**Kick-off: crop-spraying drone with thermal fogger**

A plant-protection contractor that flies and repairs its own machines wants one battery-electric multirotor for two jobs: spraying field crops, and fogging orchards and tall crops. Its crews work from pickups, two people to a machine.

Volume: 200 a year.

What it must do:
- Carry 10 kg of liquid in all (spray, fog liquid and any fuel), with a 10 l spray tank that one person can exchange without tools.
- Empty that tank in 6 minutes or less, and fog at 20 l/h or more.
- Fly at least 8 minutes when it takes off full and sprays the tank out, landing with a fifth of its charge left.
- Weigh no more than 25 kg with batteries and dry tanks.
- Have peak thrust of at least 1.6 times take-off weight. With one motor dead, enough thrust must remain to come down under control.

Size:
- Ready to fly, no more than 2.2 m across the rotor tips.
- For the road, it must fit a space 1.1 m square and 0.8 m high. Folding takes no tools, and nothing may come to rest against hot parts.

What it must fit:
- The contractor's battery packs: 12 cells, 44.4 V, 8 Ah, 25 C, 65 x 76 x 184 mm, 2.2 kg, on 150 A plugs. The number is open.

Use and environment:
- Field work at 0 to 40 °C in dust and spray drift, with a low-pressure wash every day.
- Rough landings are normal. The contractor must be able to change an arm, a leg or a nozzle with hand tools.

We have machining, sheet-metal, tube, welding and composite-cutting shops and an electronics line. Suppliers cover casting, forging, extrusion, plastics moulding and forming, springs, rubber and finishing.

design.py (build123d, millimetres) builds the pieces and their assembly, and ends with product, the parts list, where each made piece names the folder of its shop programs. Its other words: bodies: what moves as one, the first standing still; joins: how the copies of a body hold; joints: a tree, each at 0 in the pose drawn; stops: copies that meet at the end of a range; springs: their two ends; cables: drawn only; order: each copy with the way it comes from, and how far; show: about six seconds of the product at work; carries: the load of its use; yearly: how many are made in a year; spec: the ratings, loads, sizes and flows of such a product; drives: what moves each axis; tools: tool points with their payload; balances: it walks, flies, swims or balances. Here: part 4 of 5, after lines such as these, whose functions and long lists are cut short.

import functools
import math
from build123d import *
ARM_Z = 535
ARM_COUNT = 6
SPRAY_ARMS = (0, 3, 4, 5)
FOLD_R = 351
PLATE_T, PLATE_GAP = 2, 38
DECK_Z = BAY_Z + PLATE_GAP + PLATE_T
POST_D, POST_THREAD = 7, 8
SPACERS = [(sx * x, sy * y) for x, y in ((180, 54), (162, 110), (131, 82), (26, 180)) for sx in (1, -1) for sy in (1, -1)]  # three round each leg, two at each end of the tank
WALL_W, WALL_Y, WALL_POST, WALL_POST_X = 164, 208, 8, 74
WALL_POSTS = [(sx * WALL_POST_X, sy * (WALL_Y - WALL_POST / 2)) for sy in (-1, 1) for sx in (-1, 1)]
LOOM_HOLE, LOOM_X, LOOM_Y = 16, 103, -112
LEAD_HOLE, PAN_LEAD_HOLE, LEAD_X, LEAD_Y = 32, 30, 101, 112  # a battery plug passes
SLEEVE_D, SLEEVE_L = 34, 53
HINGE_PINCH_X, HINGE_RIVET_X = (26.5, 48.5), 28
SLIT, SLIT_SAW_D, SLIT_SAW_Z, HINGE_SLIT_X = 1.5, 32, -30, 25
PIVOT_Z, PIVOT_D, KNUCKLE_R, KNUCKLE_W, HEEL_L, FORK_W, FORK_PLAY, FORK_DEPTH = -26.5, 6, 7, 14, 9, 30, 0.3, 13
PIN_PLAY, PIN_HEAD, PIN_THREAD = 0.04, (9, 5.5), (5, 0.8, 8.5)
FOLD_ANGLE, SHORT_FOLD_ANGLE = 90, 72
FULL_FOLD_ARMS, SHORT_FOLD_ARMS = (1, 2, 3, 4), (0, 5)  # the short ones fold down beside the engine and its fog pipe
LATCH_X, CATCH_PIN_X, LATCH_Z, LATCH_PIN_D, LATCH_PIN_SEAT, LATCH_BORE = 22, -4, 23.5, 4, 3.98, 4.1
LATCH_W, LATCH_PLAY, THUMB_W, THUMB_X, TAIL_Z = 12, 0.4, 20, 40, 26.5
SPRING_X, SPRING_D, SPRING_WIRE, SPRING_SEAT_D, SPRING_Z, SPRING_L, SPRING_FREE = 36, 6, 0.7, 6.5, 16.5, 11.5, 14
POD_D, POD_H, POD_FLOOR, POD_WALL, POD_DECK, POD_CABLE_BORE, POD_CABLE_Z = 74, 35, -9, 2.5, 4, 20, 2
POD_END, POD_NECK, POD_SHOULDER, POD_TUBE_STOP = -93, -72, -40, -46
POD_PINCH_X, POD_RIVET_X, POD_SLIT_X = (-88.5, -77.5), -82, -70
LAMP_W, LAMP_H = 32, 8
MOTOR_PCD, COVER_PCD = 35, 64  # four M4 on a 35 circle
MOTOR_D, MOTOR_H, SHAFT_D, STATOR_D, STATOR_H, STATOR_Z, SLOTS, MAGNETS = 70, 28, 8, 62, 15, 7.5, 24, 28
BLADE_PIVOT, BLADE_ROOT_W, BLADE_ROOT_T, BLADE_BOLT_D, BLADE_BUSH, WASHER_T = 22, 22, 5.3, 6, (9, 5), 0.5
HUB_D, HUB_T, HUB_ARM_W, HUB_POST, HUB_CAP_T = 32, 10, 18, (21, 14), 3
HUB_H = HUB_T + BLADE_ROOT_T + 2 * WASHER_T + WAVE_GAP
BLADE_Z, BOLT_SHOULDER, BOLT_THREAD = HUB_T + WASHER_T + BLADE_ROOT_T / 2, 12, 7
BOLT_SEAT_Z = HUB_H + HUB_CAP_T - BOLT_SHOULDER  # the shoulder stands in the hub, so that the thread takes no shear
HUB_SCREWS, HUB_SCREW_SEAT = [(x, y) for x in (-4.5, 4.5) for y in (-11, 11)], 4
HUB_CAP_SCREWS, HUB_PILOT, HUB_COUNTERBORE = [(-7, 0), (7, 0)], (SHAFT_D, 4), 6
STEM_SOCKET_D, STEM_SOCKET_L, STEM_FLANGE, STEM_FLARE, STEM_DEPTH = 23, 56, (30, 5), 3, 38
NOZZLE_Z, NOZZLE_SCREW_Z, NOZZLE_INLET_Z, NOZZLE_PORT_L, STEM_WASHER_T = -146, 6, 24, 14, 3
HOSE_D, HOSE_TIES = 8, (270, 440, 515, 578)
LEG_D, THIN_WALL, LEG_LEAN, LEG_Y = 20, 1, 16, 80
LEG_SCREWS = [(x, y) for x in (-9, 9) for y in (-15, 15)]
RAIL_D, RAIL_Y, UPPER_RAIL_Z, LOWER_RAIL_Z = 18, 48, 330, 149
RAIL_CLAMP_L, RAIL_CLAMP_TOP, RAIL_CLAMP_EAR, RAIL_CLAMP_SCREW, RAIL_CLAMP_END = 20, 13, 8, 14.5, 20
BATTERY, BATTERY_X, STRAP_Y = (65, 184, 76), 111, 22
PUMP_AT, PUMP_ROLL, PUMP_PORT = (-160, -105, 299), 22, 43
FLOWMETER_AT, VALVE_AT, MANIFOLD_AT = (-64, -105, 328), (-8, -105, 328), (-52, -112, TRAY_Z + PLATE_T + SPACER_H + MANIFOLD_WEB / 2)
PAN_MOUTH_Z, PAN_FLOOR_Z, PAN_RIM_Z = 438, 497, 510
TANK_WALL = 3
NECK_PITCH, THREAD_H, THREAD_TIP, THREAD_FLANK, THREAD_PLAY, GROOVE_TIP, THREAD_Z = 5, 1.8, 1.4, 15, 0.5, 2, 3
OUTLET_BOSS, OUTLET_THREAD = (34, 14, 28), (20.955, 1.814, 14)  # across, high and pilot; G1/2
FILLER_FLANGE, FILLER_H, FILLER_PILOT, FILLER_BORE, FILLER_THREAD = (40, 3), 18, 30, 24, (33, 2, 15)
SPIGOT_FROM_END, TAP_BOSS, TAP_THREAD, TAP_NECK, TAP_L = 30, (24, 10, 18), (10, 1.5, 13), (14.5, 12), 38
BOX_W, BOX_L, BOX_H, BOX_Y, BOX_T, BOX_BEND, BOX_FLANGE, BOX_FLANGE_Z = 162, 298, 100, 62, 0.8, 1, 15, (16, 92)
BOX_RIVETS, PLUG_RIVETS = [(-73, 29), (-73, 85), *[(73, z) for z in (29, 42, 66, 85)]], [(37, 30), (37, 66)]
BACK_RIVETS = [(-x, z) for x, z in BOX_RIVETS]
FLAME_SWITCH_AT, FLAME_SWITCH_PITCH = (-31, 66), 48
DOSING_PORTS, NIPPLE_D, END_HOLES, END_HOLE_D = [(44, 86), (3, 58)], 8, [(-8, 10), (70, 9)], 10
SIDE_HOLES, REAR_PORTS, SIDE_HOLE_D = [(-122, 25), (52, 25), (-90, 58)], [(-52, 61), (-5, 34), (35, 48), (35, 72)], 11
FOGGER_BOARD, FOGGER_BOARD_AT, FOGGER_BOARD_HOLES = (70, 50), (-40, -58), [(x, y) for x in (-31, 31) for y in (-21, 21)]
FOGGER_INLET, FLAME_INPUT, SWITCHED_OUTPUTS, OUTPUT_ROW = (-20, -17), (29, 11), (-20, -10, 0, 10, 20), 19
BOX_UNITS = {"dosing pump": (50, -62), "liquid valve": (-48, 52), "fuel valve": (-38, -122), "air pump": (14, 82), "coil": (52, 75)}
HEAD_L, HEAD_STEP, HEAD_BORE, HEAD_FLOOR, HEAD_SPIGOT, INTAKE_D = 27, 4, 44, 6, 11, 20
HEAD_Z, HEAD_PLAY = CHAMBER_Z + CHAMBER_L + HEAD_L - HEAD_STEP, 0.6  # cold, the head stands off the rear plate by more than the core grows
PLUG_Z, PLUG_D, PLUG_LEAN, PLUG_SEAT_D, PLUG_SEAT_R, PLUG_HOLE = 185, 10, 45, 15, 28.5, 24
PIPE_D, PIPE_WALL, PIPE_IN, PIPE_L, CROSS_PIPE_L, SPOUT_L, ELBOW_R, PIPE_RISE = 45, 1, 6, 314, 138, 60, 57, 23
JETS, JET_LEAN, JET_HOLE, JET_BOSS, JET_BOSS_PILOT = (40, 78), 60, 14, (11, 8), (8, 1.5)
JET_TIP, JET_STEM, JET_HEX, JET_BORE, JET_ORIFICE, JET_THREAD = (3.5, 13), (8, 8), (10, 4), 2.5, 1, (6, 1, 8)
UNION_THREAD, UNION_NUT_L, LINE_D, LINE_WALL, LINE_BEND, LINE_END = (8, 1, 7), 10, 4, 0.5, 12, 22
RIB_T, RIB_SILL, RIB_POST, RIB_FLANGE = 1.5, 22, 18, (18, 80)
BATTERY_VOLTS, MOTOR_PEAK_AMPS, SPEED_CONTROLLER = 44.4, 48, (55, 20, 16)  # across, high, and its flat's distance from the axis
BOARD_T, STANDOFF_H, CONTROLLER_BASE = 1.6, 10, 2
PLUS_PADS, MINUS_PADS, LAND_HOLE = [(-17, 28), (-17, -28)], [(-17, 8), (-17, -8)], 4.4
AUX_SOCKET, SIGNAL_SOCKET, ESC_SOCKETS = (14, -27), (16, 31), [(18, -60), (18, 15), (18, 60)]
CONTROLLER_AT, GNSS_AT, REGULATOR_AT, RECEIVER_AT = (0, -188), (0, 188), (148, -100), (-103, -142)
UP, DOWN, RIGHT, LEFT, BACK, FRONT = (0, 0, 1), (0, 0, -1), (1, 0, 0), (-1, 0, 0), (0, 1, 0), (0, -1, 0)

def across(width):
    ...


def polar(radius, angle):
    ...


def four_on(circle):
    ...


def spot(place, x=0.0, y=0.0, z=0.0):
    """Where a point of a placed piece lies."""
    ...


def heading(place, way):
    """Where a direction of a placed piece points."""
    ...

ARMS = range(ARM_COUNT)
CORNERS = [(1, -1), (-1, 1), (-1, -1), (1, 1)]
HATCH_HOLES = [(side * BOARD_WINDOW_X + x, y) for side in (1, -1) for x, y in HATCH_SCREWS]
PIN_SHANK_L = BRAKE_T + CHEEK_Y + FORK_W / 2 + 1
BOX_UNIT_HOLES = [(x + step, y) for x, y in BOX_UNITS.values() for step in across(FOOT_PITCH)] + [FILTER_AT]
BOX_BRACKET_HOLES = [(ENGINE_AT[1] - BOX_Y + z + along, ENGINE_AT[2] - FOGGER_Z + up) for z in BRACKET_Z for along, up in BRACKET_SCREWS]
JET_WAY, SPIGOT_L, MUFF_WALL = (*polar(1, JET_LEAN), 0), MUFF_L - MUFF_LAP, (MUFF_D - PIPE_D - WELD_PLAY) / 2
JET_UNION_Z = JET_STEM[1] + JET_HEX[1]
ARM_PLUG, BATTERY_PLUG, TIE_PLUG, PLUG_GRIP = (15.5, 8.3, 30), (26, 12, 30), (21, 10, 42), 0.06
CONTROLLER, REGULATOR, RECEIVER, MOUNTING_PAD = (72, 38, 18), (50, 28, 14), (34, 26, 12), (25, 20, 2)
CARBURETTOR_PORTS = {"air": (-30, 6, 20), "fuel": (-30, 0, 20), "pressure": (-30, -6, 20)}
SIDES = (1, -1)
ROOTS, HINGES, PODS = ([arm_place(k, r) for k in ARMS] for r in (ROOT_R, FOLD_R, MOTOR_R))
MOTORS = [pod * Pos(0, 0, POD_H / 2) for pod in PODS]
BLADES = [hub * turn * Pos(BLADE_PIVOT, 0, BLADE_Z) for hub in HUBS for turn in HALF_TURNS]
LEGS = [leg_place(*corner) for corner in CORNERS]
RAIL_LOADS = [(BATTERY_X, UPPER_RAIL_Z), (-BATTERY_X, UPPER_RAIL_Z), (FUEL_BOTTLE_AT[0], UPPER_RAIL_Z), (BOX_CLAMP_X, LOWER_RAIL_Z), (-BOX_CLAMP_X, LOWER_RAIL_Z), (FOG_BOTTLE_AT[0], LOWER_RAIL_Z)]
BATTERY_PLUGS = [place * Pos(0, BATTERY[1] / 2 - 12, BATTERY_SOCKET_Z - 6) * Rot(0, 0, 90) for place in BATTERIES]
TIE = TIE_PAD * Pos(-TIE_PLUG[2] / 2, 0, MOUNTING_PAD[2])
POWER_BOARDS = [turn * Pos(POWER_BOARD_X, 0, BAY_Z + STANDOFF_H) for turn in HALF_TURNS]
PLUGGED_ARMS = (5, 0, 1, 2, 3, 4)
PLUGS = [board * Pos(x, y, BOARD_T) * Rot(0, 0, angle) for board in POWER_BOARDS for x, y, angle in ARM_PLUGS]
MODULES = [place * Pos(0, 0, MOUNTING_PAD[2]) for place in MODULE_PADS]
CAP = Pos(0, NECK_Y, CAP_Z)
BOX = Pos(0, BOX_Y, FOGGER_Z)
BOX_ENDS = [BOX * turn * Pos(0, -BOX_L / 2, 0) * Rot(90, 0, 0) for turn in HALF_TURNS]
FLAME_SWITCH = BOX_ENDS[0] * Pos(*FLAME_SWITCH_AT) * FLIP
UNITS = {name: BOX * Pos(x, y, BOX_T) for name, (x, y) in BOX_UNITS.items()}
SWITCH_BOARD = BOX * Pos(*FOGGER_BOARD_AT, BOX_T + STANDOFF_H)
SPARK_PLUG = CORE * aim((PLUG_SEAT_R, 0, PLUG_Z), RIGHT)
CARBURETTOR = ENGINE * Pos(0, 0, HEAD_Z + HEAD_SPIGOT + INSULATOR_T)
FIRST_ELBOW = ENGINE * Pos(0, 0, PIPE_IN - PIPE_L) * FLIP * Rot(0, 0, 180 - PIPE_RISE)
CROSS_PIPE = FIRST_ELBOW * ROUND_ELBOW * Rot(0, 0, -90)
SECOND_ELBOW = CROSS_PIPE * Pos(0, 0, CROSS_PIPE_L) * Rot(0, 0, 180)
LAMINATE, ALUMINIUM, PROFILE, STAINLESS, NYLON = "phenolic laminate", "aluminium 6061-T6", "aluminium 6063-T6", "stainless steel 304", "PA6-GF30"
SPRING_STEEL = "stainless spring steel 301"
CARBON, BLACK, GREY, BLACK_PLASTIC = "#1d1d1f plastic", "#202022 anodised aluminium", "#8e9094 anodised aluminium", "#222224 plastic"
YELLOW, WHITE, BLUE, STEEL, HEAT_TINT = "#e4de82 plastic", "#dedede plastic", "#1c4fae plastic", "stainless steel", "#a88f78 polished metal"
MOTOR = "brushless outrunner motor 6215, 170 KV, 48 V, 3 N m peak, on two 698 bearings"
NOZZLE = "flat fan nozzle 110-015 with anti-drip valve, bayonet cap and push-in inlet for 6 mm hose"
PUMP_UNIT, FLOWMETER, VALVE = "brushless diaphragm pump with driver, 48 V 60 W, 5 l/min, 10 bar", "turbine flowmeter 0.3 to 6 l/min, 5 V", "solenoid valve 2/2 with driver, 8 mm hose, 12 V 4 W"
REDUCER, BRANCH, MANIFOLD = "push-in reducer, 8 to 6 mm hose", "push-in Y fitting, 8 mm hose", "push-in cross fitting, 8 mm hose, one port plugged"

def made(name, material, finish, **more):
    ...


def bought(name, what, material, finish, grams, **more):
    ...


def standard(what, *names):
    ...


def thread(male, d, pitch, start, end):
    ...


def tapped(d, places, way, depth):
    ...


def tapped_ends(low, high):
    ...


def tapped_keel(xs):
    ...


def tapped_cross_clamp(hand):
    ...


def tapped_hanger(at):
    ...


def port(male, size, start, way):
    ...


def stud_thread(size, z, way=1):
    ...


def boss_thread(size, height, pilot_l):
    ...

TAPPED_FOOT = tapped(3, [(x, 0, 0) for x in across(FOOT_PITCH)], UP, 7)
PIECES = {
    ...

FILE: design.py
    **made("Wall post", ALUMINIUM, BLACK, threads=tapped_ends(*across(PLATE_GAP)) + tapped(3, [(0, -WALL_POST / 2, 0)], BACK, WALL_POST)),
    **made("Tank catch", SPRING_STEEL, "blackened steel", flexible=True),
    **made("Canopy", "ASA", YELLOW), **made("Belly pan", "ASA", YELLOW),
    **made("Tank", "HDPE", WHITE), **made("Outlet boss", "HDPE", WHITE, threads=boss_thread(OUTLET_THREAD, OUTLET_BOSS[1], TANK_WALL)),
    **made("Tank cap", "PP", BLUE),
    **made("Cap gasket", "rubber EPDM", "black rubber"),
    **made("Fuel bottle", "HDPE", WHITE), **made("Fog bottle", "HDPE", WHITE),
    **made("Filler neck", "HDPE", WHITE, threads=[stud_thread(FILLER_THREAD, FILLER_FLANGE[1])]), **made("Tap boss", "HDPE", WHITE, threads=boss_thread(TAP_THREAD, TAP_BOSS[1], TANK_WALL)),
    **made("Inner tube", ALUMINIUM, BLACK), **made("Outer tube", ALUMINIUM, BLACK),
    **made("Inner hinge", ALUMINIUM, GREY, threads=tapped_keel([-x for x in HINGE_PINCH_X])),
    **made("Outer hinge", ALUMINIUM, GREY, threads=tapped_keel(HINGE_PINCH_X)), **made("Short fold hinge", ALUMINIUM, GREY, threads=tapped_keel(HINGE_PINCH_X)),
    **made("Latch", ALUMINIUM, GREY), **made("Latch spring", SPRING_STEEL, STEEL),
    **made("Hinge pin", "stainless steel 303", STEEL, threads=[stud_thread(PIN_THREAD, PIN_SHANK_L)]), **made("Hinge bush", "phosphor bronze", "bronze"), **made("Brake plate", STAINLESS, STEEL),
    **made("Motor mount", ALUMINIUM, BLACK, threads=tapped_keel(POD_PINCH_X) + tapped(3, [(x, y, POD_FLOOR) for x, y in four_on(COVER_PCD)], UP, POST_THREAD)),
    **made("Pod cover", NYLON, BLACK_PLASTIC),
    **made("Hub", ALUMINIUM, BLACK, threads=tapped(5, [(x, 0, 0) for x in across(2 * BLADE_PIVOT)], UP, BOLT_SEAT_Z) + tapped(3, [(x, y, HUB_H) for x, y in HUB_CAP_SCREWS], DOWN, POST_THREAD)),
    **made("Hub cap", ALUMINIUM, BLACK), **made("CW blade", NYLON, "#2b2b2e plastic"), **made("CCW blade", NYLON, "#2b2b2e plastic"),
    **made("Stem socket", "PA6", BLACK_PLASTIC, threads=tapped(5, [(0, 0, STEM_DEPTH)], UP, STEM_SOCKET_L - STEM_DEPTH)),
    **made("Stem washer", ALUMINIUM, BLACK), **made("Stem", LAMINATE, CARBON), **made("Leg", ALUMINIUM, BLACK), **made("Skid", ALUMINIUM, BLACK),
    **made("Upper rail", ALUMINIUM, BLACK), **made("Lower rail", ALUMINIUM, BLACK), **made("Skid sleeve", "foam", "black rubber"),
    **made("Leg socket", ALUMINIUM, BLACK, threads=tapped(4, [spot(Rot(0, LEG_LEAN, 0), x, y) for x, y in LEG_SCREWS], heading(Rot(0, LEG_LEAN, 0), DOWN), 9)),
    **made("Skid tee", ALUMINIUM, BLACK),
    **made("Cross clamp", ALUMINIUM, BLACK, threads=tapped_cross_clamp(1)),
    **made("Mirrored cross clamp", ALUMINIUM, BLACK, threads=tapped_cross_clamp(-1)),
    **made("Rail clamp", PROFILE, BLACK, threads=tapped(4, [(0, RAIL_CLAMP_SCREW, -RAIL_CLAMP_EAR)], UP, RAIL_CLAMP_EAR - SLIT / 2)),
    **made("Right tray", LAMINATE, CARBON), **made("Left tray", LAMINATE, CARBON), **made("Fuel cradle", LAMINATE, CARBON), **made("Fog cradle", LAMINATE, CARBON), **made("Battery gate", LAMINATE, CARBON),
    **made("Gate angle", "aluminium 5052-H32", "aluminium"), **made("Cradle spacer", ALUMINIUM, BLACK), **made("Foam pad", "foam", "black rubber"), **made("Gate pad", "foam", "black rubber"),
    **made("Power board", "FR4", "green plastic"), **made("Fogger board", "FR4", "green plastic"),
    **made("Fogger box", STAINLESS, STEEL), **made("Box front", STAINLESS, STEEL), **made("Box back", STAINLESS, STEEL), **made("Box lid", STAINLESS, STEEL), **made("Box rib", STAINLESS, STEEL),
    **made("Jacket", STAINLESS, STEEL), **made("Jacket plate", STAINLESS, STEEL), **made("Jacket bracket", STAINLESS, STEEL), **made("Spider", STAINLESS, STEEL),
    **made("Chamber", "stainless steel 316", STEEL), **made("Resonator", "stainless steel 316", STEEL),
    **made("Chamber head", "stainless steel 316", STEEL, threads=[thread(False, INTAKE_D, 1.5, (0, 0, -HEAD_FLOOR), (0, 0, HEAD_SPIGOT)),
                                                                  thread(False, PLUG_D, 1, (HEAD_BORE / 2, 0, PLUG_Z - HEAD_Z), (PLUG_SEAT_R, 0, PLUG_Z - HEAD_Z))]),
    **made("Fog pipe", STAINLESS, HEAT_TINT), **made("Cross pipe", STAINLESS, HEAT_TINT), **made("Spout", STAINLESS, HEAT_TINT),
    **made("Pipe muff", STAINLESS, HEAT_TINT), **made("Spout spigot", STAINLESS, HEAT_TINT), **made("Upper dosing line", STAINLESS, STEEL), **made("Lower dosing line", STAINLESS, STEEL),
    **made("Mixing tube", "stainless steel 316", STEEL), **made("Jet boss", "stainless steel 316", STEEL, threads=boss_thread(JET_THREAD, JET_BOSS[1], JET_BOSS_PILOT[1])),
    **made("Dosing jet", "stainless steel 303", HEAT_TINT, threads=[stud_thread(JET_THREAD, 0, -1), stud_thread(UNION_THREAD, JET_UNION_Z)]),

    **bought("Motor base", MOTOR, "aluminium", BLACK, 45, threads=tapped(4, [(x, y, 0) for x, y in four_on(MOTOR_PCD)], UP, 7)),
    **bought("Motor stator", MOTOR, "copper on silicon steel", "copper", 185),
    **bought("Motor bearing", MOTOR, STAINLESS, STEEL, 7),
    **bought("Motor bell", MOTOR, "aluminium and steel", BLACK, 105, threads=tapped(3, [(x, y, MOTOR_H) for x, y in HUB_SCREWS], DOWN, 4.5)),
    **bought("Speed controller", "round potted speed controller 55 x 20 for 62 mm motors, 14S, 60 A, with current limit and 12 V lamp outlet", "aluminium and resin", BLACK, 70),
    **bought("Cable bush", "flanged cable bush 18 x 20 x 12", "PA6", BLACK_PLASTIC, 1), **bought("Phase bush", "flanged cable bush 10 x 12 x 4", "PA6", BLACK_PLASTIC, 0.3),
    **bought("Navigation lamp", "LED navigation lamp 12 V 1 W", "PC", "#d8d4d0 plastic", 6),
    **bought("Blade bolt", "low-head shoulder screw 6 x 12, M5, class 12.9", "alloy steel", "blackened steel", 6, threads=[thread(True, 5, 0.8, (0, 0, -BOLT_SHOULDER), (0, 0, -BOLT_SHOULDER - BOLT_THREAD))]),
    **bought("Wave spring", "single-turn wave spring 12 x 9, 60 N/mm, free length 2, 60 N at 1", SPRING_STEEL, STEEL, 0.2),
    **bought("Blade washer", "nylon washer 6.2 x 18 x 0.5", "PA6", BLACK_PLASTIC, 0.1), **bought("Blade bush", "plain bush 6 x 9 x 5", "phosphor bronze", "bronze", 1.6),
    **bought("Friction washer", "friction washer 6.2 x 14 x 1, friction 0.3", "phenolic friction lining", "#5a4030 plastic", 0.2),
    **bought("Disc spring", "two nested disc springs 12.5 x 6.2 x 0.7, free length 1.7, 1200 N at 1.5", SPRING_STEEL, STEEL, 1),
    **bought("Nozzle body", NOZZLE, "acetal (POM)", BLACK_PLASTIC, 30, threads=tapped(3, [(0, 2.5, NOZZLE_SCREW_Z)], BACK, 5) + tapped(3, [(0, -2.5, NOZZLE_SCREW_Z)], FRONT, 5)),
    **bought("Nozzle cap", NOZZLE, "acetal (POM)", "#12a070 plastic", 7), **bought("Nozzle collar", NOZZLE, "acetal (POM)", BLUE, 0.3),
    **bought("Hose tie", "cable tie 3.6 x 200, nylon, 180 N", "PA6", BLACK_PLASTIC, 0.8, flexible=True),
    **bought("Branch tie", "cable tie 3.6 x 150, nylon, 180 N", "PA6", BLACK_PLASTIC, 0.6, flexible=True),
    **bought("Reducer", REDUCER, "PBT", BLACK_PLASTIC, 6), **bought("Reducer collar", REDUCER, "acetal (POM)", BLUE, 0.4),
    **bought("Branch", BRANCH, "PBT", BLACK_PLASTIC, 10), **bought("Branch collar", BRANCH, "acetal (POM)", BLUE, 0.4),
    **bought("Manifold", MANIFOLD, "PBT", BLACK_PLASTIC, 14), **bought("Manifold collar", MANIFOLD, "acetal (POM)", BLUE, 0.4),
    **bought("Pump", PUMP_UNIT, "PP and steel", BLACK_PLASTIC, 390, threads=tapped_hanger(PUMP_AT)), **bought("Pump collar", PUMP_UNIT, "acetal (POM)", BLUE, 0.4),
    **bought("Flowmeter", FLOWMETER, "acetal (POM)", WHITE, 40, threads=tapped_hanger(FLOWMETER_AT)), **bought("Flowmeter nut", FLOWMETER, "brass", "brass", 5),
    **bought("Spray valve", VALVE, "PP and steel", BLACK_PLASTIC, 75, threads=tapped_hanger(VALVE_AT)), **bought("Valve collar", VALVE, "acetal (POM)", BLUE, 0.4),
    **bought("Strainer", "tank outlet G1/2 with strainer and seal, self-closing push-in port for 10 mm hose", "PP", BLACK_PLASTIC, 25, threads=[port(True, OUTLET_THREAD, (0, 0, 0), UP)]),
    **bought("Cap vent", "umbrella vent valve 20", "silicone", BLUE, 0.5),
    **bought("Fuel cap", "vented fuel cap M33 x 2 with seal", "HDPE", "#c8342a plastic", 8, threads=[port(False, FILLER_THREAD, (0, 0, 0), DOWN)]),
    **bought("Fog cap", "vented bottle cap M33 x 2 with seal", "HDPE", BLACK_PLASTIC, 8, threads=[port(False, FILLER_THREAD, (0, 0, 0), DOWN)]),
    **bought("Bottle tap", "fuel tap M10 with FKM seal, barb for 5 x 3 hose", "zinc", "zinc steel", 35, threads=[port(True, TAP_THREAD, (0, 0, 0), UP)]),
    **bought("Bottle strap", "cable tie 7.6 x 450, nylon, 540 N", "PA6", WHITE, 3.5, flexible=True), **bought("Fog bottle strap", "cable tie 7.6 x 450, nylon, 540 N", "PA6", WHITE, 3.5, flexible=True),
    **bought("Skid plug", "ribbed tube plug 20", "LDPE", BLACK_PLASTIC, 2), **bought("Rail plug", "ribbed tube plug 18", "LDPE", BLACK_PLASTIC, 1.2),
    **bought("Battery", "lithium polymer pack 12S 44.4 V 8 Ah 25 C with protection and thermistor", "lithium polymer cells", "#c9ced4 paint", 2200),
    **bought("Battery strap", "hook and loop strap 20 x 400", "fabric", "black fabric", 8, flexible=True),
    **bought("Battery plug", "anti-spark battery plug AS150U, 150 A", "PA6", BLACK_PLASTIC, 22),
    **bought("Arm plug", "board connector XT60PW with its plug, 60 A", "PA6 and brass", "#e0a818 plastic", 8), **bought("Tie plug", "cable connector XT90 with its plug, 90 A", "PA6 and brass", "#e0a818 plastic", 15),
    **bought("Flight controller", "spraying flight controller with gyros and barometer, 5 V 3 W", "aluminium", "aluminium", 85),
    **bought("Satellite receiver", "GNSS receiver with compass, 5 V 0.5 W", "ABS", BLACK_PLASTIC, 35),
    **bought("Regulator", "step-down regulator 60 V to 12 V 5 A and 5 V 3 A", "aluminium", BLACK, 45),
    **bought("Radio receiver", "radio control and telemetry receiver 2.4 GHz, 5 V 1 W", "ABS", BLACK_PLASTIC, 18),
    **bought("Dosing pump", "dosing diaphragm pump 12 V 8 W, 25 l/h", "PP and steel", BLACK_PLASTIC, 110, threads=TAPPED_FOOT),
    **bought("Cutoff valve", "solenoid valve 2/2, closed at rest, 12 V 3 W", "brass", "brass", 60, threads=TAPPED_FOOT),
    **bought("Air pump", "starting air pump 12 V 5 W", "PBT and steel", STEEL, 65, threads=TAPPED_FOOT),
    **bought("Ignition coil", "ignition coil with oscillator 12 V 10 W, 15 kV", "resin", BLACK_PLASTIC, 90, threads=TAPPED_FOOT),
    **bought("Fuel filter", "in-line fuel filter, 5 x 3 hose", "PA6", WHITE, 5),
    **bought("Flame switch", "diaphragm pressure switch with damper, closes at 30 mbar", "PBT", BLACK_PLASTIC, 20, threads=tapped(3, [(x, 0, 0) for x in across(FLAME_SWITCH_PITCH)], UP, 7)),
    **bought("Filter clip", "stand-off pipe clip 16 with M3 insert", "PA6", BLACK_PLASTIC, 3, threads=tapped(3, [(0, 0, 0)], UP, 7)),
    **bought("Carburettor", "pulse-jet carburettor with petal intake valve and pressure tap, M20 x 1.5", "aluminium", "aluminium", 85, threads=[thread(True, INTAKE_D, 1.5, (0, 0, 0), (0, 0, -9))]),
    **bought("Spark plug", "spark plug M10 x 1 with boot", "steel and ceramic", BLACK_PLASTIC, 30, threads=[thread(True, PLUG_D, 1, (0, 0, 0), (0, 0, -8.5))]),
    **bought("Elbow", "weld elbow 90 deg, 45 x 1, R57", STAINLESS, HEAT_TINT, 98),
    **bought("Lid latch", "corner toggle latch 35, wire bail", STAINLESS, STEEL, 7),
    **bought("Pipe latch", "toggle latch 45, wire bail", STAINLESS, STEEL, 8), **bought("Pipe catch", "catch plate for a toggle latch", STAINLESS, STEEL, 2),
    **bought("Mica washer", "insulating washer 20.4 x 38 x 1.5", "mica", "#a09880 plastic", 3),
    **bought("Union nut", "union nut M8 x 1 for 4 mm tube", STAINLESS, STEEL, 4, threads=[port(False, UNION_THREAD, (0, 0, 0), DOWN)]),
    **bought("Jet nut", "brass union nut M8 x 1 for 4 mm tube", "brass", "brass", 4, threads=[port(False, UNION_THREAD, (0, 0, 0), DOWN)]),
    **bought("Lid stud", "shoulder rivet 3.2", STAINLESS, STEEL, 0.6, set=True),
    **bought("Bulkhead nipple", "bulkhead union M8 x 1, 4 mm tube to 5 x 3 hose", STAINLESS, STEEL, 9, threads=[thread(True, NIPPLE_D, 1, (0, 0, 0), (0, 0, -6)), stud_thread(UNION_THREAD, 4)]),
    **bought("Grommet", "rubber grommet 8 x 11", "rubber NBR", "black rubber", 0.5),
    **bought("Plate grommet", "rubber grommet 13 x 16", "rubber NBR", "black rubber", 0.8), **bought("Lead grommet", "rubber grommet 29 x 32", "rubber NBR", "black rubber", 1.5),
    **bought("Mounting pad", "double-sided damping foam 25 x 20 x 2", "foam", "black rubber", 0.3),
    **bought("Shell washer", "rubber washer 3.2 x 8 x 1.5", "rubber EPDM", "#b8b070 rubber", 0.1),
    **bought("Standoff", "brass pillar M3 x 10, tapped through", "brass", "brass", 1.6, threads=tapped(3, [(0, 0, 0)], UP, STANDOFF_H)),
    **{name: {"bought": f"ISO 15977 blind rivet 3.2 x {length}", "material": "aluminium", "finish": "aluminium", "grams": 0.4, "set": True}
       for length, names in ((8, ("Hinge rivet", "Mount rivet", "Leg rivet", "Skid rivet", "Gate rivet")), (6, ("Catch rivet",))) for name in names},
    **bought("Box rivet", "ISO 15983 blind rivet 3.2 x 6", STAINLESS, STEEL, 0.6, set=True),
    **standard("ISO4762 M3x50", "Socket bolt"), **standard("ISO10511 M3", "Socket nut", "Tee nut"), **standard("ISO10511 M4", "Bracket nut", "Manifold nut", "Rib nut"), **standard("ISO4035 M8x1", "Nipple nut"),
    **standard("ISO4762 M3x12", "Hinge pinch screw", "Mount pinch screw", "Cross clamp screw"),
    **standard("ISO4762 M4x12", "Motor screw"), **standard("ISO4762 M3x8", "Hub screw"), **standard("ISO4762 M3x5", "Nozzle screw"), **standard("ISO4762 M3x30", "Tee bolt"),
    **standard("ISO7380 M3x5", "Board screw"), **standard("ISO7380 M3x6", "Standoff screw", "Unit screw", "Switch screw"), **standard("ISO7380 M3x30", "Rail pinch screw"), **standard("CLINCH M3", "Hatch nut"),
    **standard("ISO7380 M3x8", "Wall screw", "Plate screw", "Post screw", "Cover screw", "Service screw", "Hatch screw"),
    **standard("ISO7380 M3x10", "Shell screw", "Hub cap screw"), **standard("ISO7380 M4x10", "Leg screw", "Bracket screw"),
    **standard("ISO7380 M4x25", "Rail screw"), **standard("ISO7380 M4x35", "Manifold screw"), **standard("ISO4762 M4x50", "Cradle screw"), **standard("ISO7380 M5x20", "Stem screw"),
    **standard("ISO2338 4x20", "Latch pin"), **standard("ISO2338 4x6", "Root pin"), **standard("ISO7040 M5", "Pivot nut"), **standard("ISO7380 M4x8", "Rib screw"),
}


def some(piece, *numbers):
    return [f"{piece}-{n}" for n in numbers]


def lot(piece, count, k=0):
    """The k-th set of so many copies."""
    return some(piece, *range(k * count + 1, (k + 1) * count + 1))


def one(piece, k):
    return f"{piece}-{k + 1}"


def blades(k):
    return lot("CCW blade" if k % 2 else "CW blade", 2, k // 2)


def outer_half(k):
    return one("Short fold hinge", SHORT_FOLD_ARMS.index(k)) if k in SHORT_FOLD_ARMS else one("Outer hinge", FULL_FOLD_ARMS.index(k))


def cross_clamps(leg):
    """The upper and the lower one on a leg."""
    return lot("Mirrored cross clamp" if leg > 1 else "Cross clamp", 2, leg % 2)


# ---------------------------------------------------------------- what moves

def swing_to_corner(x, z, offset):
    """The turn after which a face, that far from its pivot, meets the corner x ahead of the pivot and z behind the face's side of it."""
    return round(math.degrees(math.atan2(z, x) + math.asin(offset / math.hypot(x, z))), 1)


LATCH_LIFT = swing_to_corner(SLEEVE_L - LATCH_X, LATCH_Z - SLEEVE_D / 2, TAIL_Z - LATCH_Z)
BLADE_SWING = swing_to_corner(HUB_POST[0] / 2 - BLADE_PIVOT, HUB_POST[1] / 2, -BLADE_ROOT_W / 2)
ON_EACH_ARM = {"Hinge bush": 1, "Latch spring": 1, "Outer tube": 1, "Motor mount": 1, "Mount pinch screw": 2, "Mount rivet": 1, "Motor base": 1, "Motor stator": 1,
               "Motor bearing": 2, "Motor screw": 4, "Speed controller": 1, "Cable bush": 1, "Phase bush": 1, "Navigation lamp": 1, "Pod cover": 1, "Cover screw": 4}
ON_EACH_STEM = {"Stem socket": 1, "Stem washer": 1, "Stem screw": 1, "Stem": 1, "Nozzle body": 1, "Nozzle cap": 1, "Nozzle collar": 1, "Nozzle screw": 2, "Reducer": 1, "Reducer collar": 2}
ON_EACH_ROTOR = {"Motor bell": 1, "Hub": 1, "Hub screw": 4, "Blade washer": 4, "Wave spring": 2, "Hub cap": 1, "Hub cap screw": 2, "Blade bolt": 2}

bodies = {"frame": ["Lower plate-1"], "cap": ["Tank cap-1", "Cap gasket-1", "Cap vent-1"]}
joints = [{"name": "filler", "type": "screw", "on": "frame", "moves": "cap", "at": spot(CAP), "axis": UP, "pitch": NECK_PITCH, "range": [0, 1800], "comes_out": True}]
stops, springs, drives = [], [], []
for k in ARMS:
    n, across_arm, fold = k + 1, heading(HINGES[k], BACK), SHORT_FOLD_ANGLE if k in SHORT_FOLD_ARMS else FOLD_ANGLE
    bodies[f"arm {n}"] = [outer_half(k)] + [c for piece, count in ON_EACH_ARM.items() for c in lot(piece, count, k)] + lot("Hinge pinch screw", 4, k)[2:] + lot("Hinge rivet", 4, k)[2:] + lot("Latch pin", 2, k)[1:]
    if k in SPRAY_ARMS:
        bodies[f"arm {n}"] += [c for piece, count in ON_EACH_STEM.items() for c in lot(piece, count, SPRAY_ARMS.index(k))] + lot("Hose tie", len(HOSE_TIES), SPRAY_ARMS.index(k))[1:]
    bodies[f"latch {n}"] = [one("Latch", k)]
    bodies[f"propeller {n}"] = [c for piece, count in ON_EACH_ROTOR.items() for c in lot(piece, count, k)]
    joints += [{"name": f"fold {n}", "type": "hinge", "on": "frame", "moves": f"arm {n}", "at": spot(HINGES[k], z=PIVOT_Z), "axis": across_arm, "range": [0, fold],
                "after": {f"release {n}": LATCH_LIFT}, "holds_by": [one("Latch", k), one("Latch pin", 2 * k)]},
               {"name": f"release {n}", "type": "hinge", "on": f"arm {n}", "moves": f"latch {n}", "at": spot(HINGES[k], LATCH_X, 0, LATCH_Z), "axis": across_arm, "range": [0, LATCH_LIFT]},
               {"name": f"rotor {n}", "type": "hinge", "on": f"arm {n}", "moves": f"propeller {n}", "at": spot(MOTORS[k]), "axis": UP if k % 2 else DOWN}]
    stops += [{"joint": f"fold {n}", "at": 0, "between": [outer_half(k), one("Inner hinge", k)]},
              {"joint": f"fold {n}", "at": fold, "between": [outer_half(k), one("Inner hinge", k)]},
              {"joint": f"release {n}", "at": 0, "between": [one("Latch", k), one("Latch pin", 2 * k)]},
              {"joint": f"release {n}", "at": LATCH_LIFT, "between": [one("Latch", k), outer_half(k)]}]
    springs.append({"copy": one("Latch spring", k), "from": [f"arm {n}", spot(HINGES[k], SPRING_X, 0, SPRING_Z)], "to": [f"latch {n}", spot(HINGES[k], SPRING_X, 0, SPRING_Z + SPRING_L)]})
    drives.append({"joint": f"rotor {n}", "by": [one("Motor stator", k), one("Motor bell", k)], "rated": 1.5, "peak": 3, "speed": 36000, "brake": False})
    for i, (letter, blade) in enumerate(zip("ab", blades(k))):
        bodies[f"blade {n}{letter}"] = [blade, one("Blade bush", 2 * k + i)]
        joints.append({"name": f"blade pivot {n}{letter}", "type": "hinge", "on": f"propeller {n}", "moves": f"blade {n}{letter}", "at": spot(BLADES[2 * k + i]), "axis": UP,
                       "range": [-BLADE_SWING, BLADE_SWING], "holds_by": [one("Blade washer", 4 * k + 2 * i + 1), blade]})
        stops += [{"joint": f"blade pivot {n}{letter}", "at": side * BLADE_SWING, "between": [blade, one("Hub", k)]} for side in SIDES]


def every(joint, value):
    return {f"{joint} {k + 1}": value for k in ARMS}


def swept(angle):
    return {f"blade pivot {k + 1}{letter}": side * angle for k in ARMS for letter, side in zip("ab", SIDES)}


show = [{"move": every("rotor", 2160), "seconds": 3.5}, {"move": {**swept(80), **every("release", LATCH_LIFT)}, "seconds": 0.7}, {"move": {**every("fold", FOLD_ANGLE), **{f"fold {k + 1}": SHORT_FOLD_ANGLE for k in SHORT_FOLD_ARMS}}, "seconds": 1.2},
        {"move": every("fold", 0), "seconds": 1.2}, {"move": {**swept(0), **every("release", 0)}, "seconds": 0.7}]

# ---------------------------------------------------------------- joins
#
# Stems, leg sockets and skid tees are bonded with epoxy, modules with foam tape; the fogger is TIG and spot welded, and the necks and bosses of tank and bottles are spin welded.
# Every screw that runs into metal without a lock nut takes threadlocker, and the pressed pins retaining compound; neither is listed

REAR_GROMMETS = lot("Grommet", len(SIDE_HOLES + REAR_PORTS))[len(SIDE_HOLES):]
joins = [["Tank-1", "Upper plate-1", "rests"], *[["Tank-1", catch, "snap"] for catch in lot("Tank catch", 2)], ["Cap vent-1", "Tank cap-1", "snap"], ["Cap gasket-1", "Tank cap-1", "snap"],
         *[[pad, name, "glue"] for pad, *names in zip(lot("Mounting pad", 4), ("Flight controller-1", "Satellite receiver-1", "Regulator-1", "Radio receiver-1"), 3 * ["Upper plate-1"] + ["Belly pan-1"]) for name in names],
         ["Fuel filter-1", "Filter clip-1", "snap"], ["Mounting pad-5", "End wall-1", "glue"], ["Mounting pad-5", "Tie plug-1", "glue"], ["Pipe latch-1", "Pipe catch-1", "snap"],
         *[[grommet, "Lower plate-1", "snap"] for grommet in lot("Plate grommet", 2) + lot("Lead grommet", 2)], *[[grommet, "Upper plate-1", "snap"] for grommet in lot("Plate grommet", 2, 1)],
         *[[nut, "Upper plate-1", "press"] for nut in lot("Hatch nut", len(HATCH_HOLES))],
         *[[pad, plate, "glue"] for pad, plate in zip(lot("Foam pad", 4), ("Right tray-1", "Left tray-1", "Fuel cradle-1", "Fog cradle-1"))],
         *[[grommet, "Fogger box-1", "snap"] for grommet in lot("Grommet", 3)], *[[grommet, "Box back-1", "snap"] for grommet in REAR_GROMMETS],
         *[[a, b, "weld"] for a, b in (("Chamber-1", "Chamber head-1"), ("Chamber-1", "Resonator-1"), ("Spider-1", "Resonator-1"), ("Spider-1", "Fog pipe-1"), ("Jacket plate-2", "Jacket-1"),
                                       ("Jacket plate-1", "Jacket-1"), ("Jacket bracket-1", "Jacket-1"), ("Jacket bracket-2", "Jacket-1"), ("Fog pipe-1", "Jacket plate-1"), ("Elbow-1", "Fog pipe-1"),
                                       ("Cross pipe-1", "Elbow-1"), ("Mixing tube-1", "Resonator-1"), ("Pipe muff-1", "Cross pipe-1"), ("Pipe catch-1", "Pipe muff-1"),
                                       ("Spout spigot-1", "Elbow-2"), ("Spout-1", "Elbow-2"), ("Pipe latch-1", "Elbow-2"), ("Outlet boss-1", "Tank-1"))]]
for k in ARMS:
    joins += [[one("Inner tube", k), one("Socket half", k), "clamp"], [one("Inner tube", k), one("Socket half", k + ARM_COUNT), "clamp"], [one("Inner tube", k), one("Inner hinge", k), "clamp"],
              [one("Outer tube", k), outer_half(k), "clamp"], [one("Outer tube", k), one("Motor mount", k), "clamp"], [one("Hinge bush", k), outer_half(k), "press"],
              [one("Latch pin", 2 * k), one("Inner hinge", k), "press"], [one("Latch pin", 2 * k + 1), outer_half(k), "press"], *[[one("Root pin", i), one("Socket half", i), "press"] for i in (k, k + ARM_COUNT)],
              [one("Cable bush", k), one("Motor mount", k), "press"], [one("Phase bush", k), one("Motor mount", k), "press"], *[[*pair, "press"] for pair in zip(lot("Blade bush", 2, k), blades(k))],
              [one("Navigation lamp", k), one("Motor mount", k), "glue"], [one("Arm plug", k), one("Power board", k // 3), "solder"]]
for i, (sx, sy) in enumerate(CORNERS):
    joins += [[one("Stem", i), one("Stem socket", i), "glue"], [one("Leg", i), one("Leg socket", i), "glue"], [one("Leg", i), one("Skid tee", i), "clamp"],
              [one("Skid tee", i), one("Skid", SIDES.index(sx)), "glue"], [one("Skid sleeve", i), one("Skid", i // 2), "glue"], [one("Skid plug", i), one("Skid", i // 2), "press"]]
    for clamp, rail in zip(cross_clamps(i), ("Upper rail", "Lower rail")):
        joins += [[clamp, one("Leg", i), "clamp"], [clamp, one(rail, SIDES.index(sy)), "clamp"]]
for i, (tray_name, liquid, straps) in enumerate((("Right tray-1", "Fuel", "Bottle strap"), ("Left tray-1", "Fog", "Fog bottle strap"))):
    joins += [[clamp, one("Upper rail" if z == UPPER_RAIL_Z else "Lower rail", i), "clamp"] for clamp, (x, z) in zip(lot("Rail clamp", len(RAIL_LOADS), i), RAIL_LOADS)]
    joins += [[strap, held, "tie"] for strap in lot("Battery strap", 2, i) for held in (one("Battery", i), tray_name)]
    joins += [[strap, held, "tie"] for strap in lot(straps, 2) for held in (f"{liquid} bottle-1", f"{liquid} cradle-1")]
    joins += [[one("Branch tie", i), held, "tie"] for held in (one("Branch", i), one("Leg", CORNERS.index((SIDES[i], -1))))]
    joins += [[one("Battery plug", i), one("Battery", i), "press"], [one("Jet boss", i), "Mixing tube-1", "weld"], [one("Lid latch", i), "Box lid-1", "weld"], [one("Lid latch", i), one("Lid stud", i), "snap"]]
    joins += [[one(port_piece, i), f"{liquid} bottle-1", "weld"] for port_piece in ("Filler neck", "Tap boss")] + [[one("Gate pad", i), one("Battery gate", i), "glue"]]
for i, k in enumerate(SPRAY_ARMS):
    joins += [[tie, one("Inner tube" if r < FOLD_R else "Outer tube", k), "tie"] for tie, r in zip(lot("Hose tie", len(HOSE_TIES), i), HOSE_TIES)]
joins += [[plug, rail, "press"] for i, rail in enumerate(lot("Upper rail", 2) + lot("Lower rail", 2)) for plug in lot("Rail plug", 2, i)]


# ---------------------------------------------------------------- order of assembly

def put(names, way=None, travel=30):
    return {"put": [names] if isinstance(names, str) else names, **({"from": way, "travel": travel} if way else {})}


def tied(names):
    return {"put": names, "in_place": "tied"}


def aside(name, steps, way, travel):
    return [{"group": name, "steps": steps}, put("@" + name, way, travel)]

def arm_steps(k):
    out, inward, left, right = (heading(HINGES[k], way) for way in (RIGHT, LEFT, BACK, FRONT))
    rivets, washers = lot("Hinge rivet", 4, k), lot("Blade washer", 4, k)
    cover = [put(one("Pod cover", k), DOWN)]
    if k in SPRAY_ARMS:
        i = SPRAY_ARMS.index(k)
        cover = aside(f"stem {k + 1}", [put(one("Pod cover", k)), put(one("Stem socket", i), DOWN), put(one("Stem washer", i), UP), put(one("Stem screw", i), UP), put(one("Stem", i), DOWN, 50),
                                        put([one("Nozzle body", i), one("Nozzle cap", i), one("Nozzle collar", i)], DOWN, 40), put(one("Nozzle screw", 2 * i), left), put(one("Nozzle screw", 2 * i + 1), right)], DOWN, 30)
    halves = [step for i, way in ((k, DOWN), (k + ARM_COUNT, UP)) for step in aside(f"socket half {i + 1}", [put(one("Socket half", i)), put(one("Root pin", i), way)], way, 30)]
    bushed = [step for blade, bush in zip(blades(k), lot("Blade bush", 2, k)) for step in aside(f"bushed {blade}", [put(blade), put(bush, UP)], UP, 30)]
    return [put(one("Inner hinge", k)), put(one("Brake plate", k), out), put(lot("Friction washer", 2, k), out),
            *aside(f"knuckle {k + 1}", [put(outer_half(k)), put(one("Hinge bush", k), right)], out, 30),
            put(one("Hinge pin", k), right, 45), put(one("Disc spring", k), left), put(one("Pivot nut", k), left),
            put(one("Latch pin", 2 * k), left), put(one("Latch spring", k), UP), put(one("Latch", k), UP), put(one("Latch pin", 2 * k + 1), left),
            put(one("Inner tube", k), inward, 60), put(one("Outer tube", k), out, 60), *halves,
            *aside(f"mount {k + 1}", [put(one("Motor mount", k)), put(one("Cable bush", k), inward, 70), put(one("Phase bush", k), DOWN, 50)], out, 60),
            put(lot("Hinge pinch screw", 4, k) + lot("Mount pinch screw", 2, k) + rivets[::2], left), put(rivets[1::2], right), put(one("Mount rivet", k), UP),
            put([one("Motor base", k), one("Motor stator", k), one("Motor bell", k), *lot("Motor bearing", 2, k)], UP),
            put([one("Speed controller", k), one("Navigation lamp", k)], DOWN, 50), put(lot("Motor screw", 4, k), DOWN, 50), *cover, put(lot("Cover screw", 4, k), DOWN),
            put(one("Hub", k), UP), put(lot("Hub screw", 4, k) + washers[::2], UP), *bushed, put(washers[1::2], UP), put(lot("Wave spring", 2, k), UP), put(one("Hub cap", k), UP),
            put(lot("Hub cap screw", 2, k) + lot("Blade bolt", 2, k), UP)]


def root_steps(k):
    """An arm slides in between the plates, and is bolted before the next."""
    return [*aside(f"whole arm {k + 1}", arm_steps(k), heading(ROOTS[k], RIGHT), 70), put(lot("Socket bolt", 4, k), DOWN, 55), put(lot("Socket nut", 4, k), UP)]


def trestle_steps(i):
    """Two legs with their rails: 0 behind, 1 in front."""
    right, left = (CORNERS.index((sx, SIDES[i])) for sx in SIDES)
    clamps = lot("Rail clamp", len(RAIL_LOADS), i)

    def leg_steps(leg):
        up, down, out, ahead, behind = (heading(LEGS[leg], way) for way in (UP, DOWN, RIGHT, BACK, FRONT))
        (upper, lower), rivets = cross_clamps(leg), lot("Leg rivet", 2, leg)
        return [put(one("Leg", leg)), put(upper, up, 220), put(lower, down, 160), put(lot("Cross clamp screw", 2, leg), out),
                put(one("Leg socket", leg), up, 50), put(rivets[0], ahead), put(rivets[1], behind)]

    return [*leg_steps(right), put([one("Upper rail", i), one("Lower rail", i)], LEFT, 40), put([clamps[0], clamps[3]], LEFT, 450), put([clamps[1], clamps[4]], LEFT, 250), put(clamps[5], LEFT, 130),
            *aside(f"left leg {i + 1}", leg_steps(left), LEFT, 110), put(clamps[2], LEFT, 40), put(lot("Rail pinch screw", 2, right) + lot("Rail pinch screw", 2, left), (0, -SIDES[i], 0), 35)]


def skid_steps(i):
    """A skid with its tees goes onto two legs: 0 on the right, 1 on the left."""
    legs = [CORNERS.index((SIDES[i], sy)) for sy in SIDES]
    down, out, inward, ahead, behind = (heading(LEGS[legs[0]], way) for way in (DOWN, RIGHT, LEFT, BACK, FRONT))
    steps = [put(one("Skid", i))]
    for end, (leg, way) in enumerate(zip(legs, (BACK, FRONT)), 2 * i):
        steps += [put(one("Skid tee", leg), way, 190), put(one("Skid rivet", 2 * leg), out), put(one("Skid rivet", 2 * leg + 1), inward), put(one("Skid sleeve", end), way, 160), put(one("Skid plug", end), way)]
    return [*aside(f"skid {i + 1}", steps, down, 40), put([one("Tee bolt", leg) for leg in legs], ahead, 35), put([one("Tee nut", leg) for leg in legs], behind)]


ALONG_PIPE, OVER_PIPE, ALONG_JETS = (heading(CROSS_PIPE, way) for way in (UP, RIGHT, JET_WAY))
DOSING_LINES, BOX_RIVET_COPIES = ["Upper dosing line-1", "Lower dosing line-1"], lot("Box rivet", len(BACK_RIVETS + BOX_RIVETS + PLUG_RIVETS))
gear_steps = [*aside("rear trestle", trestle_steps(0), None, 0), *aside("front trestle", trestle_steps(1), FRONT, 30), *skid_steps(0), *skid_steps(1),
              put(lot("Rail plug", 8)[::2], LEFT), put(lot("Rail plug", 8)[1::2], RIGHT)]
spout_steps = [put("Elbow-2"), put("Spout spigot-1", heading(CROSS_PIPE, DOWN)), put("Spout-1", heading(SECOND_ELBOW, RIGHT))]
engine_steps = [put("Resonator-1"), put("Spider-1", BACK, 390), put("Fog pipe-1", BACK, 390), put("Jacket plate-1", BACK, 80), put("Chamber-1", BACK), put("Chamber head-1", BACK), put("Jacket-1", BACK, 230),
                put("Jacket plate-2", BACK), {**put("Elbow-1", heading(FIRST_ELBOW, BACK), 60), "turn": {"at": spot(FIRST_ELBOW, ELBOW_R), "axis": heading(FIRST_ELBOW, BACK), "angle": 130}},
                *aside("mixer", [put("Mixing tube-1"), put(lot("Jet boss", 2), ALONG_JETS)], ALONG_PIPE, 30), put("Cross pipe-1", ALONG_PIPE, 130), put("Pipe muff-1", ALONG_PIPE, 40),
                put("Pipe catch-1", OVER_PIPE), put(lot("Jacket bracket", 2), LEFT), put(lot("Dosing jet", 2), ALONG_JETS),
                put("Spark plug-1", heading(SPARK_PLUG, UP), 40), put("Mica washer-1", BACK), put("Carburettor-1", BACK)]
fogger_steps = [put("Fogger box-1"), put(lot("Box rib", 2), UP, 110), put(lot("Rib screw", 2), DOWN), put(lot("Rib nut", 2), UP, 110),
                *aside("engine", engine_steps, RIGHT, 30), put(lot("Bracket screw", 4), LEFT), put(lot("Bracket nut", 4), RIGHT, 15),
                put(lot("Standoff", 4, 2) + lot("Cutoff valve", 2) + ["Dosing pump-1", "Air pump-1", "Ignition coil-1", "Filter clip-1"], UP, 120),
                put(lot("Standoff screw", 4, 2) + lot("Unit screw", len(BOX_UNIT_HOLES)), DOWN), put(["Fogger board-1", "Fuel filter-1"], UP, 120), put(lot("Board screw", 4, 2), UP, 120),
                *aside("front", [put("Box front-1"), put("Flame switch-1", BACK), put(lot("Switch screw", 2) + lot("Bulkhead nipple", 2) + ["Lid stud-1"], FRONT), put(lot("Nipple nut", 2), BACK)], FRONT, 40),
                put("Box back-1", BACK), put(BOX_RIVET_COPIES[len(BACK_RIVETS):], FRONT), put(BOX_RIVET_COPIES[:len(BACK_RIVETS)] + REAR_GROMMETS + ["Lid stud-2"], BACK), put(lot("Grommet", 3), LEFT),
                put(DOSING_LINES[1], UP, 60), put(DOSING_LINES[0], UP, 60), *[{"put": [one("Union nut", i), one("Jet nut", i)], "along": line} for i, line in enumerate(DOSING_LINES)]]
deck_steps = [put("Upper plate-1"), put(lot("Hatch nut", len(HATCH_HOLES)) + lot("Tank catch", 2), DOWN), put(lot("Catch rivet", 4) + lot("Canopy post", 4) + lot("Plate grommet", 2, 1), UP), put(lot("Post screw", 4), DOWN)]
PILLARS = len(SPACERS + WALL_POSTS)

order = [
    put("Lower plate-1"), put(lot("Plate grommet", 2) + lot("Lead grommet", 2) + lot("Frame spacer", len(SPACERS)) + lot("Wall post", 4) + lot("Standoff", 8), UP),
    put(lot("Plate screw", PILLARS) + lot("Standoff screw", 8) + lot("Pan post", 4), DOWN), put(lot("Post screw", 4, 1), UP),
    *aside("landing gear", gear_steps, DOWN, 40), put(lot("Leg screw", 16), UP),
    *[step for i in range(2) for step in aside(f"power board {i + 1}", [put(one("Power board", i)), put(lot("Arm plug", 3, i), UP)], UP, 50)], put(lot("Board screw", 8), UP),
    *aside("deck", deck_steps, UP, 60), put(lot("Plate screw", PILLARS, 1), UP), *[step for k in ARMS for step in root_steps(k)],
    put(lot("Hatch gasket", 2), UP), put(lot("Hatch", 2), UP), put(lot("Hatch screw", len(HATCH_HOLES)), UP),
    *aside("front wall", [put("End wall-1"), put("Mounting pad-5", BACK), put("Tie plug-1", BACK)], FRONT, 30), put(lot("Wall screw", 2), FRONT), put("End wall-2", BACK), put(lot("Wall screw", 2, 1), BACK),
    put(lot("Mounting pad", 3), UP), put(["Flight controller-1", "Satellite receiver-1", "Regulator-1"], UP),
    {"put": ["Belly pan-1"], "path": [[0, 0, -60], [0, -450, 0]]}, put(lot("Shell washer", 4, 1) + ["Mounting pad-4"], DOWN), put(lot("Shell screw", 4, 1) + ["Radio receiver-1"], DOWN),
    {"group": "fogger", "steps": fogger_steps}, {"put": ["@fogger"], "path": [[0, 0, 10], [0, -480, 0]]}, put(some("Rail screw", 7, 8, 9, 10), UP, 130),
    put("Box lid-1", UP), put("Lid latch-1", FRONT, 40), put("Lid latch-2", BACK, 40), *aside("spout", spout_steps, ALONG_PIPE, 40), put("Pipe latch-1", OVER_PIPE),
    put(lot("Cradle spacer", 2), UP), put("Fog cradle-1", UP), put(lot("Cradle screw", 2) + ["Foam pad-4"], UP, 50), put("Fuel cradle-1", UP), put(some("Rail screw", 5, 6) + ["Foam pad-3"], UP),
    *[step for i, (liquid, way) in enumerate((("Fuel", FRONT), ("Fog", BACK)))
      for step in aside(f"bottle {i + 1}", [put(f"{liquid} bottle-1"), put(one("Filler neck", i), UP), put(one("Tap boss", i), DOWN), put(one("Bottle tap", i), DOWN), put(f"{liquid} cap-1", UP)], way, 260)],
    tied(lot("Bottle strap", 2) + lot("Fog bottle strap", 2)),
    *[step for i, name in enumerate(("Right tray-1", "Left tray-1")) for step in aside(f"battery bay {i + 1}", [
        put(name), put([one("Gate angle", i), one("Foam pad", i)], UP), put(lot("Gate rivet", 4, i)[::2], UP), put(one("Battery gate", i), UP), put(lot("Gate rivet", 4, i)[1::2] + [one("Gate pad", i)], BACK)], UP, 20)],
    put(lot("Rail screw", 4) + ["Cradle spacer-3"], UP), put(["Manifold-1"] + lot("Manifold collar", 4), FRONT), put("Manifold screw-1", UP), put("Manifold nut-1", DOWN),
    put(["Pump-1", "Flowmeter-1", "Spray valve-1"] + lot("Pump collar", 2) + lot("Flowmeter nut", 2) + lot("Valve collar", 2), FRONT, 130), put(lot("Service screw", 6), UP),
    put("Canopy-1", UP, 120), put(lot("Shell washer", 4), UP), put(lot("Shell screw", 4), UP),
    *aside("tank", [put("Tank-1"), put("Outlet boss-1", DOWN), put("Strainer-1", DOWN)], UP, 300),
    {"group": "tank cap", "steps": [put("Tank cap-1"), put("Cap gasket-1", DOWN), put("Cap vent-1", DOWN)]}, {**put("@tank cap", UP, 25), "lead": NECK_PITCH, "at": spot(CAP)},
    *[put([one("Branch", i)] + lot("Branch collar", 3, i), FRONT) for i in range(2)], tied(lot("Branch tie", 2)),
    *[put([one("Reducer", i)] + lot("Reducer collar", 2, i), DOWN) for i in range(4)], tied(lot("Hose tie", 16)),
    put(lot("Battery", 2), BACK, 300), tied(lot("Battery strap", 4)), put(lot("Battery plug", 2), BACK)]


# ---------------------------------------------------------------- cables and hoses
#
# 44.4 V, 100 A hovering with a full tank, 290 A peak: two 12S packs side by side, each guarded by its own protection.
#   Each feeds the power board above it, and so three motors (50 A hovering, 146 A peak), by its own 150 A plug and a pair of 8 AWG.
#   Plus and minus always run together, so that their fields cancel at the compass in the tail.
#   A second pair, with a plug, runs round the nose from board to board, and carries only what evens the packs out.
#   Pulling both anti-spark plugs isolates everything; disarming by radio stops the motors.
#   Each speed controller (48 A peak) hangs on an XT60 by two 12 AWG wires and a signal lead inside its arm, and feeds its motor and its lamp.
#   The left board's fused XT30 feeds the pump (1.5 A), the right one's the regulator (2 A).
# 12 V, 5 A, from the regulator: the spray valve, and the fogger board, whose five switches work the coil, air pump, dosing pump and both cut-off valves.
#   The flame switch is that board's input: when the engine's pressure goes, pump and valves shut.
# 5 V, 3 A, from the regulator: the flight controller, and through it the satellite receiver, the radio and the flowmeter.
# The flight controller's looms carry three motor signals to each power board, and the signals of pump, valve, flowmeter and fogger.
# The fogger's hoses are fuel-proof FKM, with a spring clip on each barb; the clips are left out

RED_WIRE, BLACK_WIRE, GREY_WIRE, HOSE = "#c0281e rubber", "black rubber", "#808084 rubber", "#e2dedc plastic"
cables = []


def via(place, x=0.0, y=0.0, z=0.0, way=None, on="frame"):
    return [on, spot(place, x, y, z), *([heading(place, way)] if way else [])]


def at(x, y, z, way=None):
    return via(Location(), x, y, z, way)


def lay(d, finish, *through):
    cables.append({"d": d, "finish": finish, "through": list(through)})


for i, k in enumerate(PLUGGED_ARMS):
    arm, root, hinge, pod, board = f"arm {k + 1}", ROOTS[k], HINGES[k], PODS[k], POWER_BOARDS[i // 3]
    starts = [via(PLUGS[i], ARM_PLUG[2], y, ARM_PLUG[1] / 2, RIGHT) for y in (3.6, -3.6)] + [via(board, *ESC_SOCKETS[i % 3], BOARD_T, UP)]
    case = SPEED_CONTROLLER[2]
    for start, d, finish, angle in zip(starts, (4, 4, 2), (RED_WIRE, BLACK_WIRE, GREY_WIRE), (-30, 210, 90)):
        y, z = polar(4, angle)
        slack = [via(root, 16 + 14 * n, *polar(9, angle + 90 * n)) for n in range(9)]  # two loose turns give 45 of slack; the fold takes 38
        lay(d, finish, start, via(root, 0, y, z, RIGHT), *slack, via(hinge, -20, y, z, RIGHT), via(hinge, 20, y, z, RIGHT, arm), via(pod, POD_TUBE_STOP, y, z, RIGHT, arm), via(pod, -case, 2 * y, z / 3 - 3.5, RIGHT, arm))
    lay(2, GREY_WIRE, via(pod, SPEED_CONTROLLER[0] / 2, 0, POD_FLOOR + LAMP_H / 2, RIGHT, arm), via(pod, POD_D / 2 - 2, 0, POD_FLOOR + LAMP_H / 2, RIGHT, arm))

right_board, left_board = POWER_BOARDS
for side, plug, board in zip(SIDES, BATTERY_PLUGS, POWER_BOARDS):
    for finish, pads, out in ((RED_WIRE, PLUS_PADS, -1), (BLACK_WIRE, MINUS_PADS, 1)):
        x, land = side * (LEAD_X + 3.2 * out), pads[side < 0]
        lay(6, finish, via(plug, BATTERY_PLUG[2], -side * out * 6, 6, RIGHT), at(side * (BATTERY_X + 3.2 * out), 132, 425, UP), *[at(x, LEAD_Y, z, UP) for z in (490, 522)], at(x, 87, 547, FRONT),
            at(side * (91 + 3.2 * out), 49, 547, FRONT), *([at(side * 92, 28, 547, FRONT)] if out > 0 else []), via(board, *land, BOARD_T, DOWN))
        z = ARM_Z - 5 * out
        lay(6, finish, via(board, *pads[side > 0], BOARD_T, UP), *([at(side * 84, -28, 547, FRONT)] if out > 0 else []), at(side * (84 - 3.2 * out), -49, 547, FRONT), at(side * (81 - 2 * out), -118, z + 4),
            at(side * 59, -163, z), at(side * 42, -193, z), via(TIE, (1 + side) * TIE_PLUG[2] / 2, 5 * out, TIE_PLUG[1] / 2, (-side, 0, 0)))

controller, regulator = Pos(spot(MODULES[0], z=CONTROLLER[2] / 2)), Pos(spot(MODULES[2], z=REGULATOR[2] / 2))
bay, outlet = CONTROLLER[0] / 2 - 2, REGULATOR[0] / 2 - 2


def downward(side, n, *levels):
    """Through the front grommets, as the n-th of six leads side by side."""
    x, y = polar(4, 60 * n + 60)
    return [at(side * (LOOM_X + x), LOOM_Y + y, z, DOWN) for z in levels]


def from_controller(side, n):
    return [via(controller, side * bay, 2 * n - 2, 0, (side, 0, 0)), at(side * 84, -168, 571), at(side * 100, -132, 572), *downward(side, n, DECK_Z)]


def loom(side, n):
    return from_controller(side, n) + downward(side, n, PAN_FLOOR_Z - 5)


def feed(n):
    return [via(regulator, -4, -outlet, 0, FRONT), at(126, -144, 570, LEFT), at(107, -130, 572), *downward(1, n, DECK_Z, PAN_FLOOR_Z - 5)]


lay(4, RED_WIRE, via(regulator, 0, outlet, 0, BACK), at(128, -58, 568, LEFT), at(106, -90, 572, FRONT), *downward(1, 0, DECK_Z), at(108, -92, 543, BACK), at(118, -46, 547, BACK), via(right_board, *AUX_SOCKET, BOARD_T, DOWN))
lay(3, RED_WIRE, via(regulator, 4, -outlet, 0, FRONT), at(110, -168, 571), via(controller, bay, -8, 0, LEFT))
lay(3, GREY_WIRE, via(controller, bay, 11, 0, RIGHT), at(82, -160, 571), at(92, -100, 566, BACK), at(92, 100, 566, BACK), at(88, 164, 571), at(GNSS_AT[0] + 20, GNSS_AT[1], DECK_Z + 5, LEFT))
for side, board in zip(SIDES, POWER_BOARDS):
    x, y, _ = spot(board, *SIGNAL_SOCKET)
    lay(3, GREY_WIRE, *from_controller(side, 5), at(side * 114, -96, 544, BACK), at(x, y - 18, 548, BACK), via(board, *SIGNAL_SOCKET, BOARD_T, DOWN))
lay(3, GREY_WIRE, *loom(-1, 3), at(-114, -118, 476), at(-134, -132, 484), via(MODULES[3], 2 - RECEIVER[0] / 2, 0, RECEIVER[2] / 2, RIGHT))
lay(3, GREY_WIRE, *loom(-1, 0), at(-76, -108, 428), at(FLOWMETER_AT[0] - 7, FLOWMETER_AT[1] + 5, 380, DOWN), at(FLOWMETER_AT[0] - 7, FLOWMETER_AT[1] + 5, FLOWMETER_AT[2] + 12, DOWN))
lay(4, BLACK_WIRE, via(left_board, *AUX_SOCKET, BOARD_T, UP), at(-112, 0, 545, FRONT), at(-105, -96, 545, FRONT), *downward(-1, 2, 528, PAN_FLOOR_Z - 5), at(-150, -108, 436), at(PUMP_AT[0], PUMP_AT[1], PUMP_AT[2] + 31, DOWN))
lay(3, GREY_WIRE, *loom(-1, 1), at(-150, -103, 436), at(PUMP_AT[0], PUMP_AT[1] + 5, PUMP_AT[2] + 31, DOWN))
for finish, to_valve, to_fogger, y in ((BLACK_WIRE, feed(3), feed(4), -1.7), (GREY_WIRE, loom(1, 2), loom(1, 1), 1.7)):
    lay(3, finish, *to_valve, at(74, y - 115, 420), at(68, y - 115, 372), at(VALVE_AT[0] + 15, VALVE_AT[1] + y, VALVE_AT[2], LEFT))
    lay(3, finish, *to_fogger, at(74, y - 108, 420), at(68, y - 108, 372), at(30, y - 90, 290), at(-70, y - 68, 278), at(-104, y - 56, 248, DOWN),
        *[via(BOX * Pos(0, y, 0), x - BOX_W / 2, *SIDE_HOLES[2], RIGHT) for x in (-3, 6)], via(SWITCH_BOARD * Pos(y, 0, 0), *FOGGER_INLET, BOARD_T, DOWN))

# In the fogger box: the board's five outputs, the ignition lead and its return, and the fuel, air and liquid lines
for x, (unit, end) in zip(SWITCHED_OUTPUTS, (("fuel valve", (0, 4, 56)), ("liquid valve", (0, 0, 56)), ("air pump", (0, -25, 33.5)), ("coil", (0, -8, 68)), ("dosing pump", (0, 25, 35.5)))):
    on = math.copysign(1, BOX_UNITS[unit][1] + end[1] - FOGGER_BOARD_AT[1])
    lay(2.5, BLACK_WIRE, via(SWITCH_BOARD, x, OUTPUT_ROW, BOARD_T, UP), via(SWITCH_BOARD, x, 22, 45), via(UNITS[unit], end[0], end[1] - 14 * on, 82, (0, on, 0)), via(UNITS[unit], *end, DOWN))


def through_back(i):
    return [via(BOX_ENDS[1], *REAR_PORTS[i], z, UP) for z in (-6, 4)]


def through_side(i):
    return [via(BOX, x - BOX_W / 2, *SIDE_HOLES[i], RIGHT) for x in (-5, 4)]


lay(5, BLACK_WIRE, via(UNITS["coil"], 0, 30, 60, BACK), *through_back(0), at(70, 240, 250), at(88, 234, 282), via(SPARK_PLUG, 0, 0, 48, DOWN))
lay(2.5, BLACK_WIRE, via(UNITS["coil"], 0, -18, 30, FRONT), via(BOX, BOX_W / 2 - BOX_T - RIB_T - 2, *BOX_BRACKET_HOLES[0], RIGHT))
air, fuel, pressure = (via(CARBURETTOR, *tip, RIGHT) for tip in CARBURETTOR_PORTS.values())
lay(2.5, GREY_WIRE, via(FLAME_SWITCH, 8, 0, 20, UP), via(SWITCH_BOARD, FLAME_INPUT[0], -12, 45, BACK), via(SWITCH_BOARD, *FLAME_INPUT, BOARD_T, DOWN))
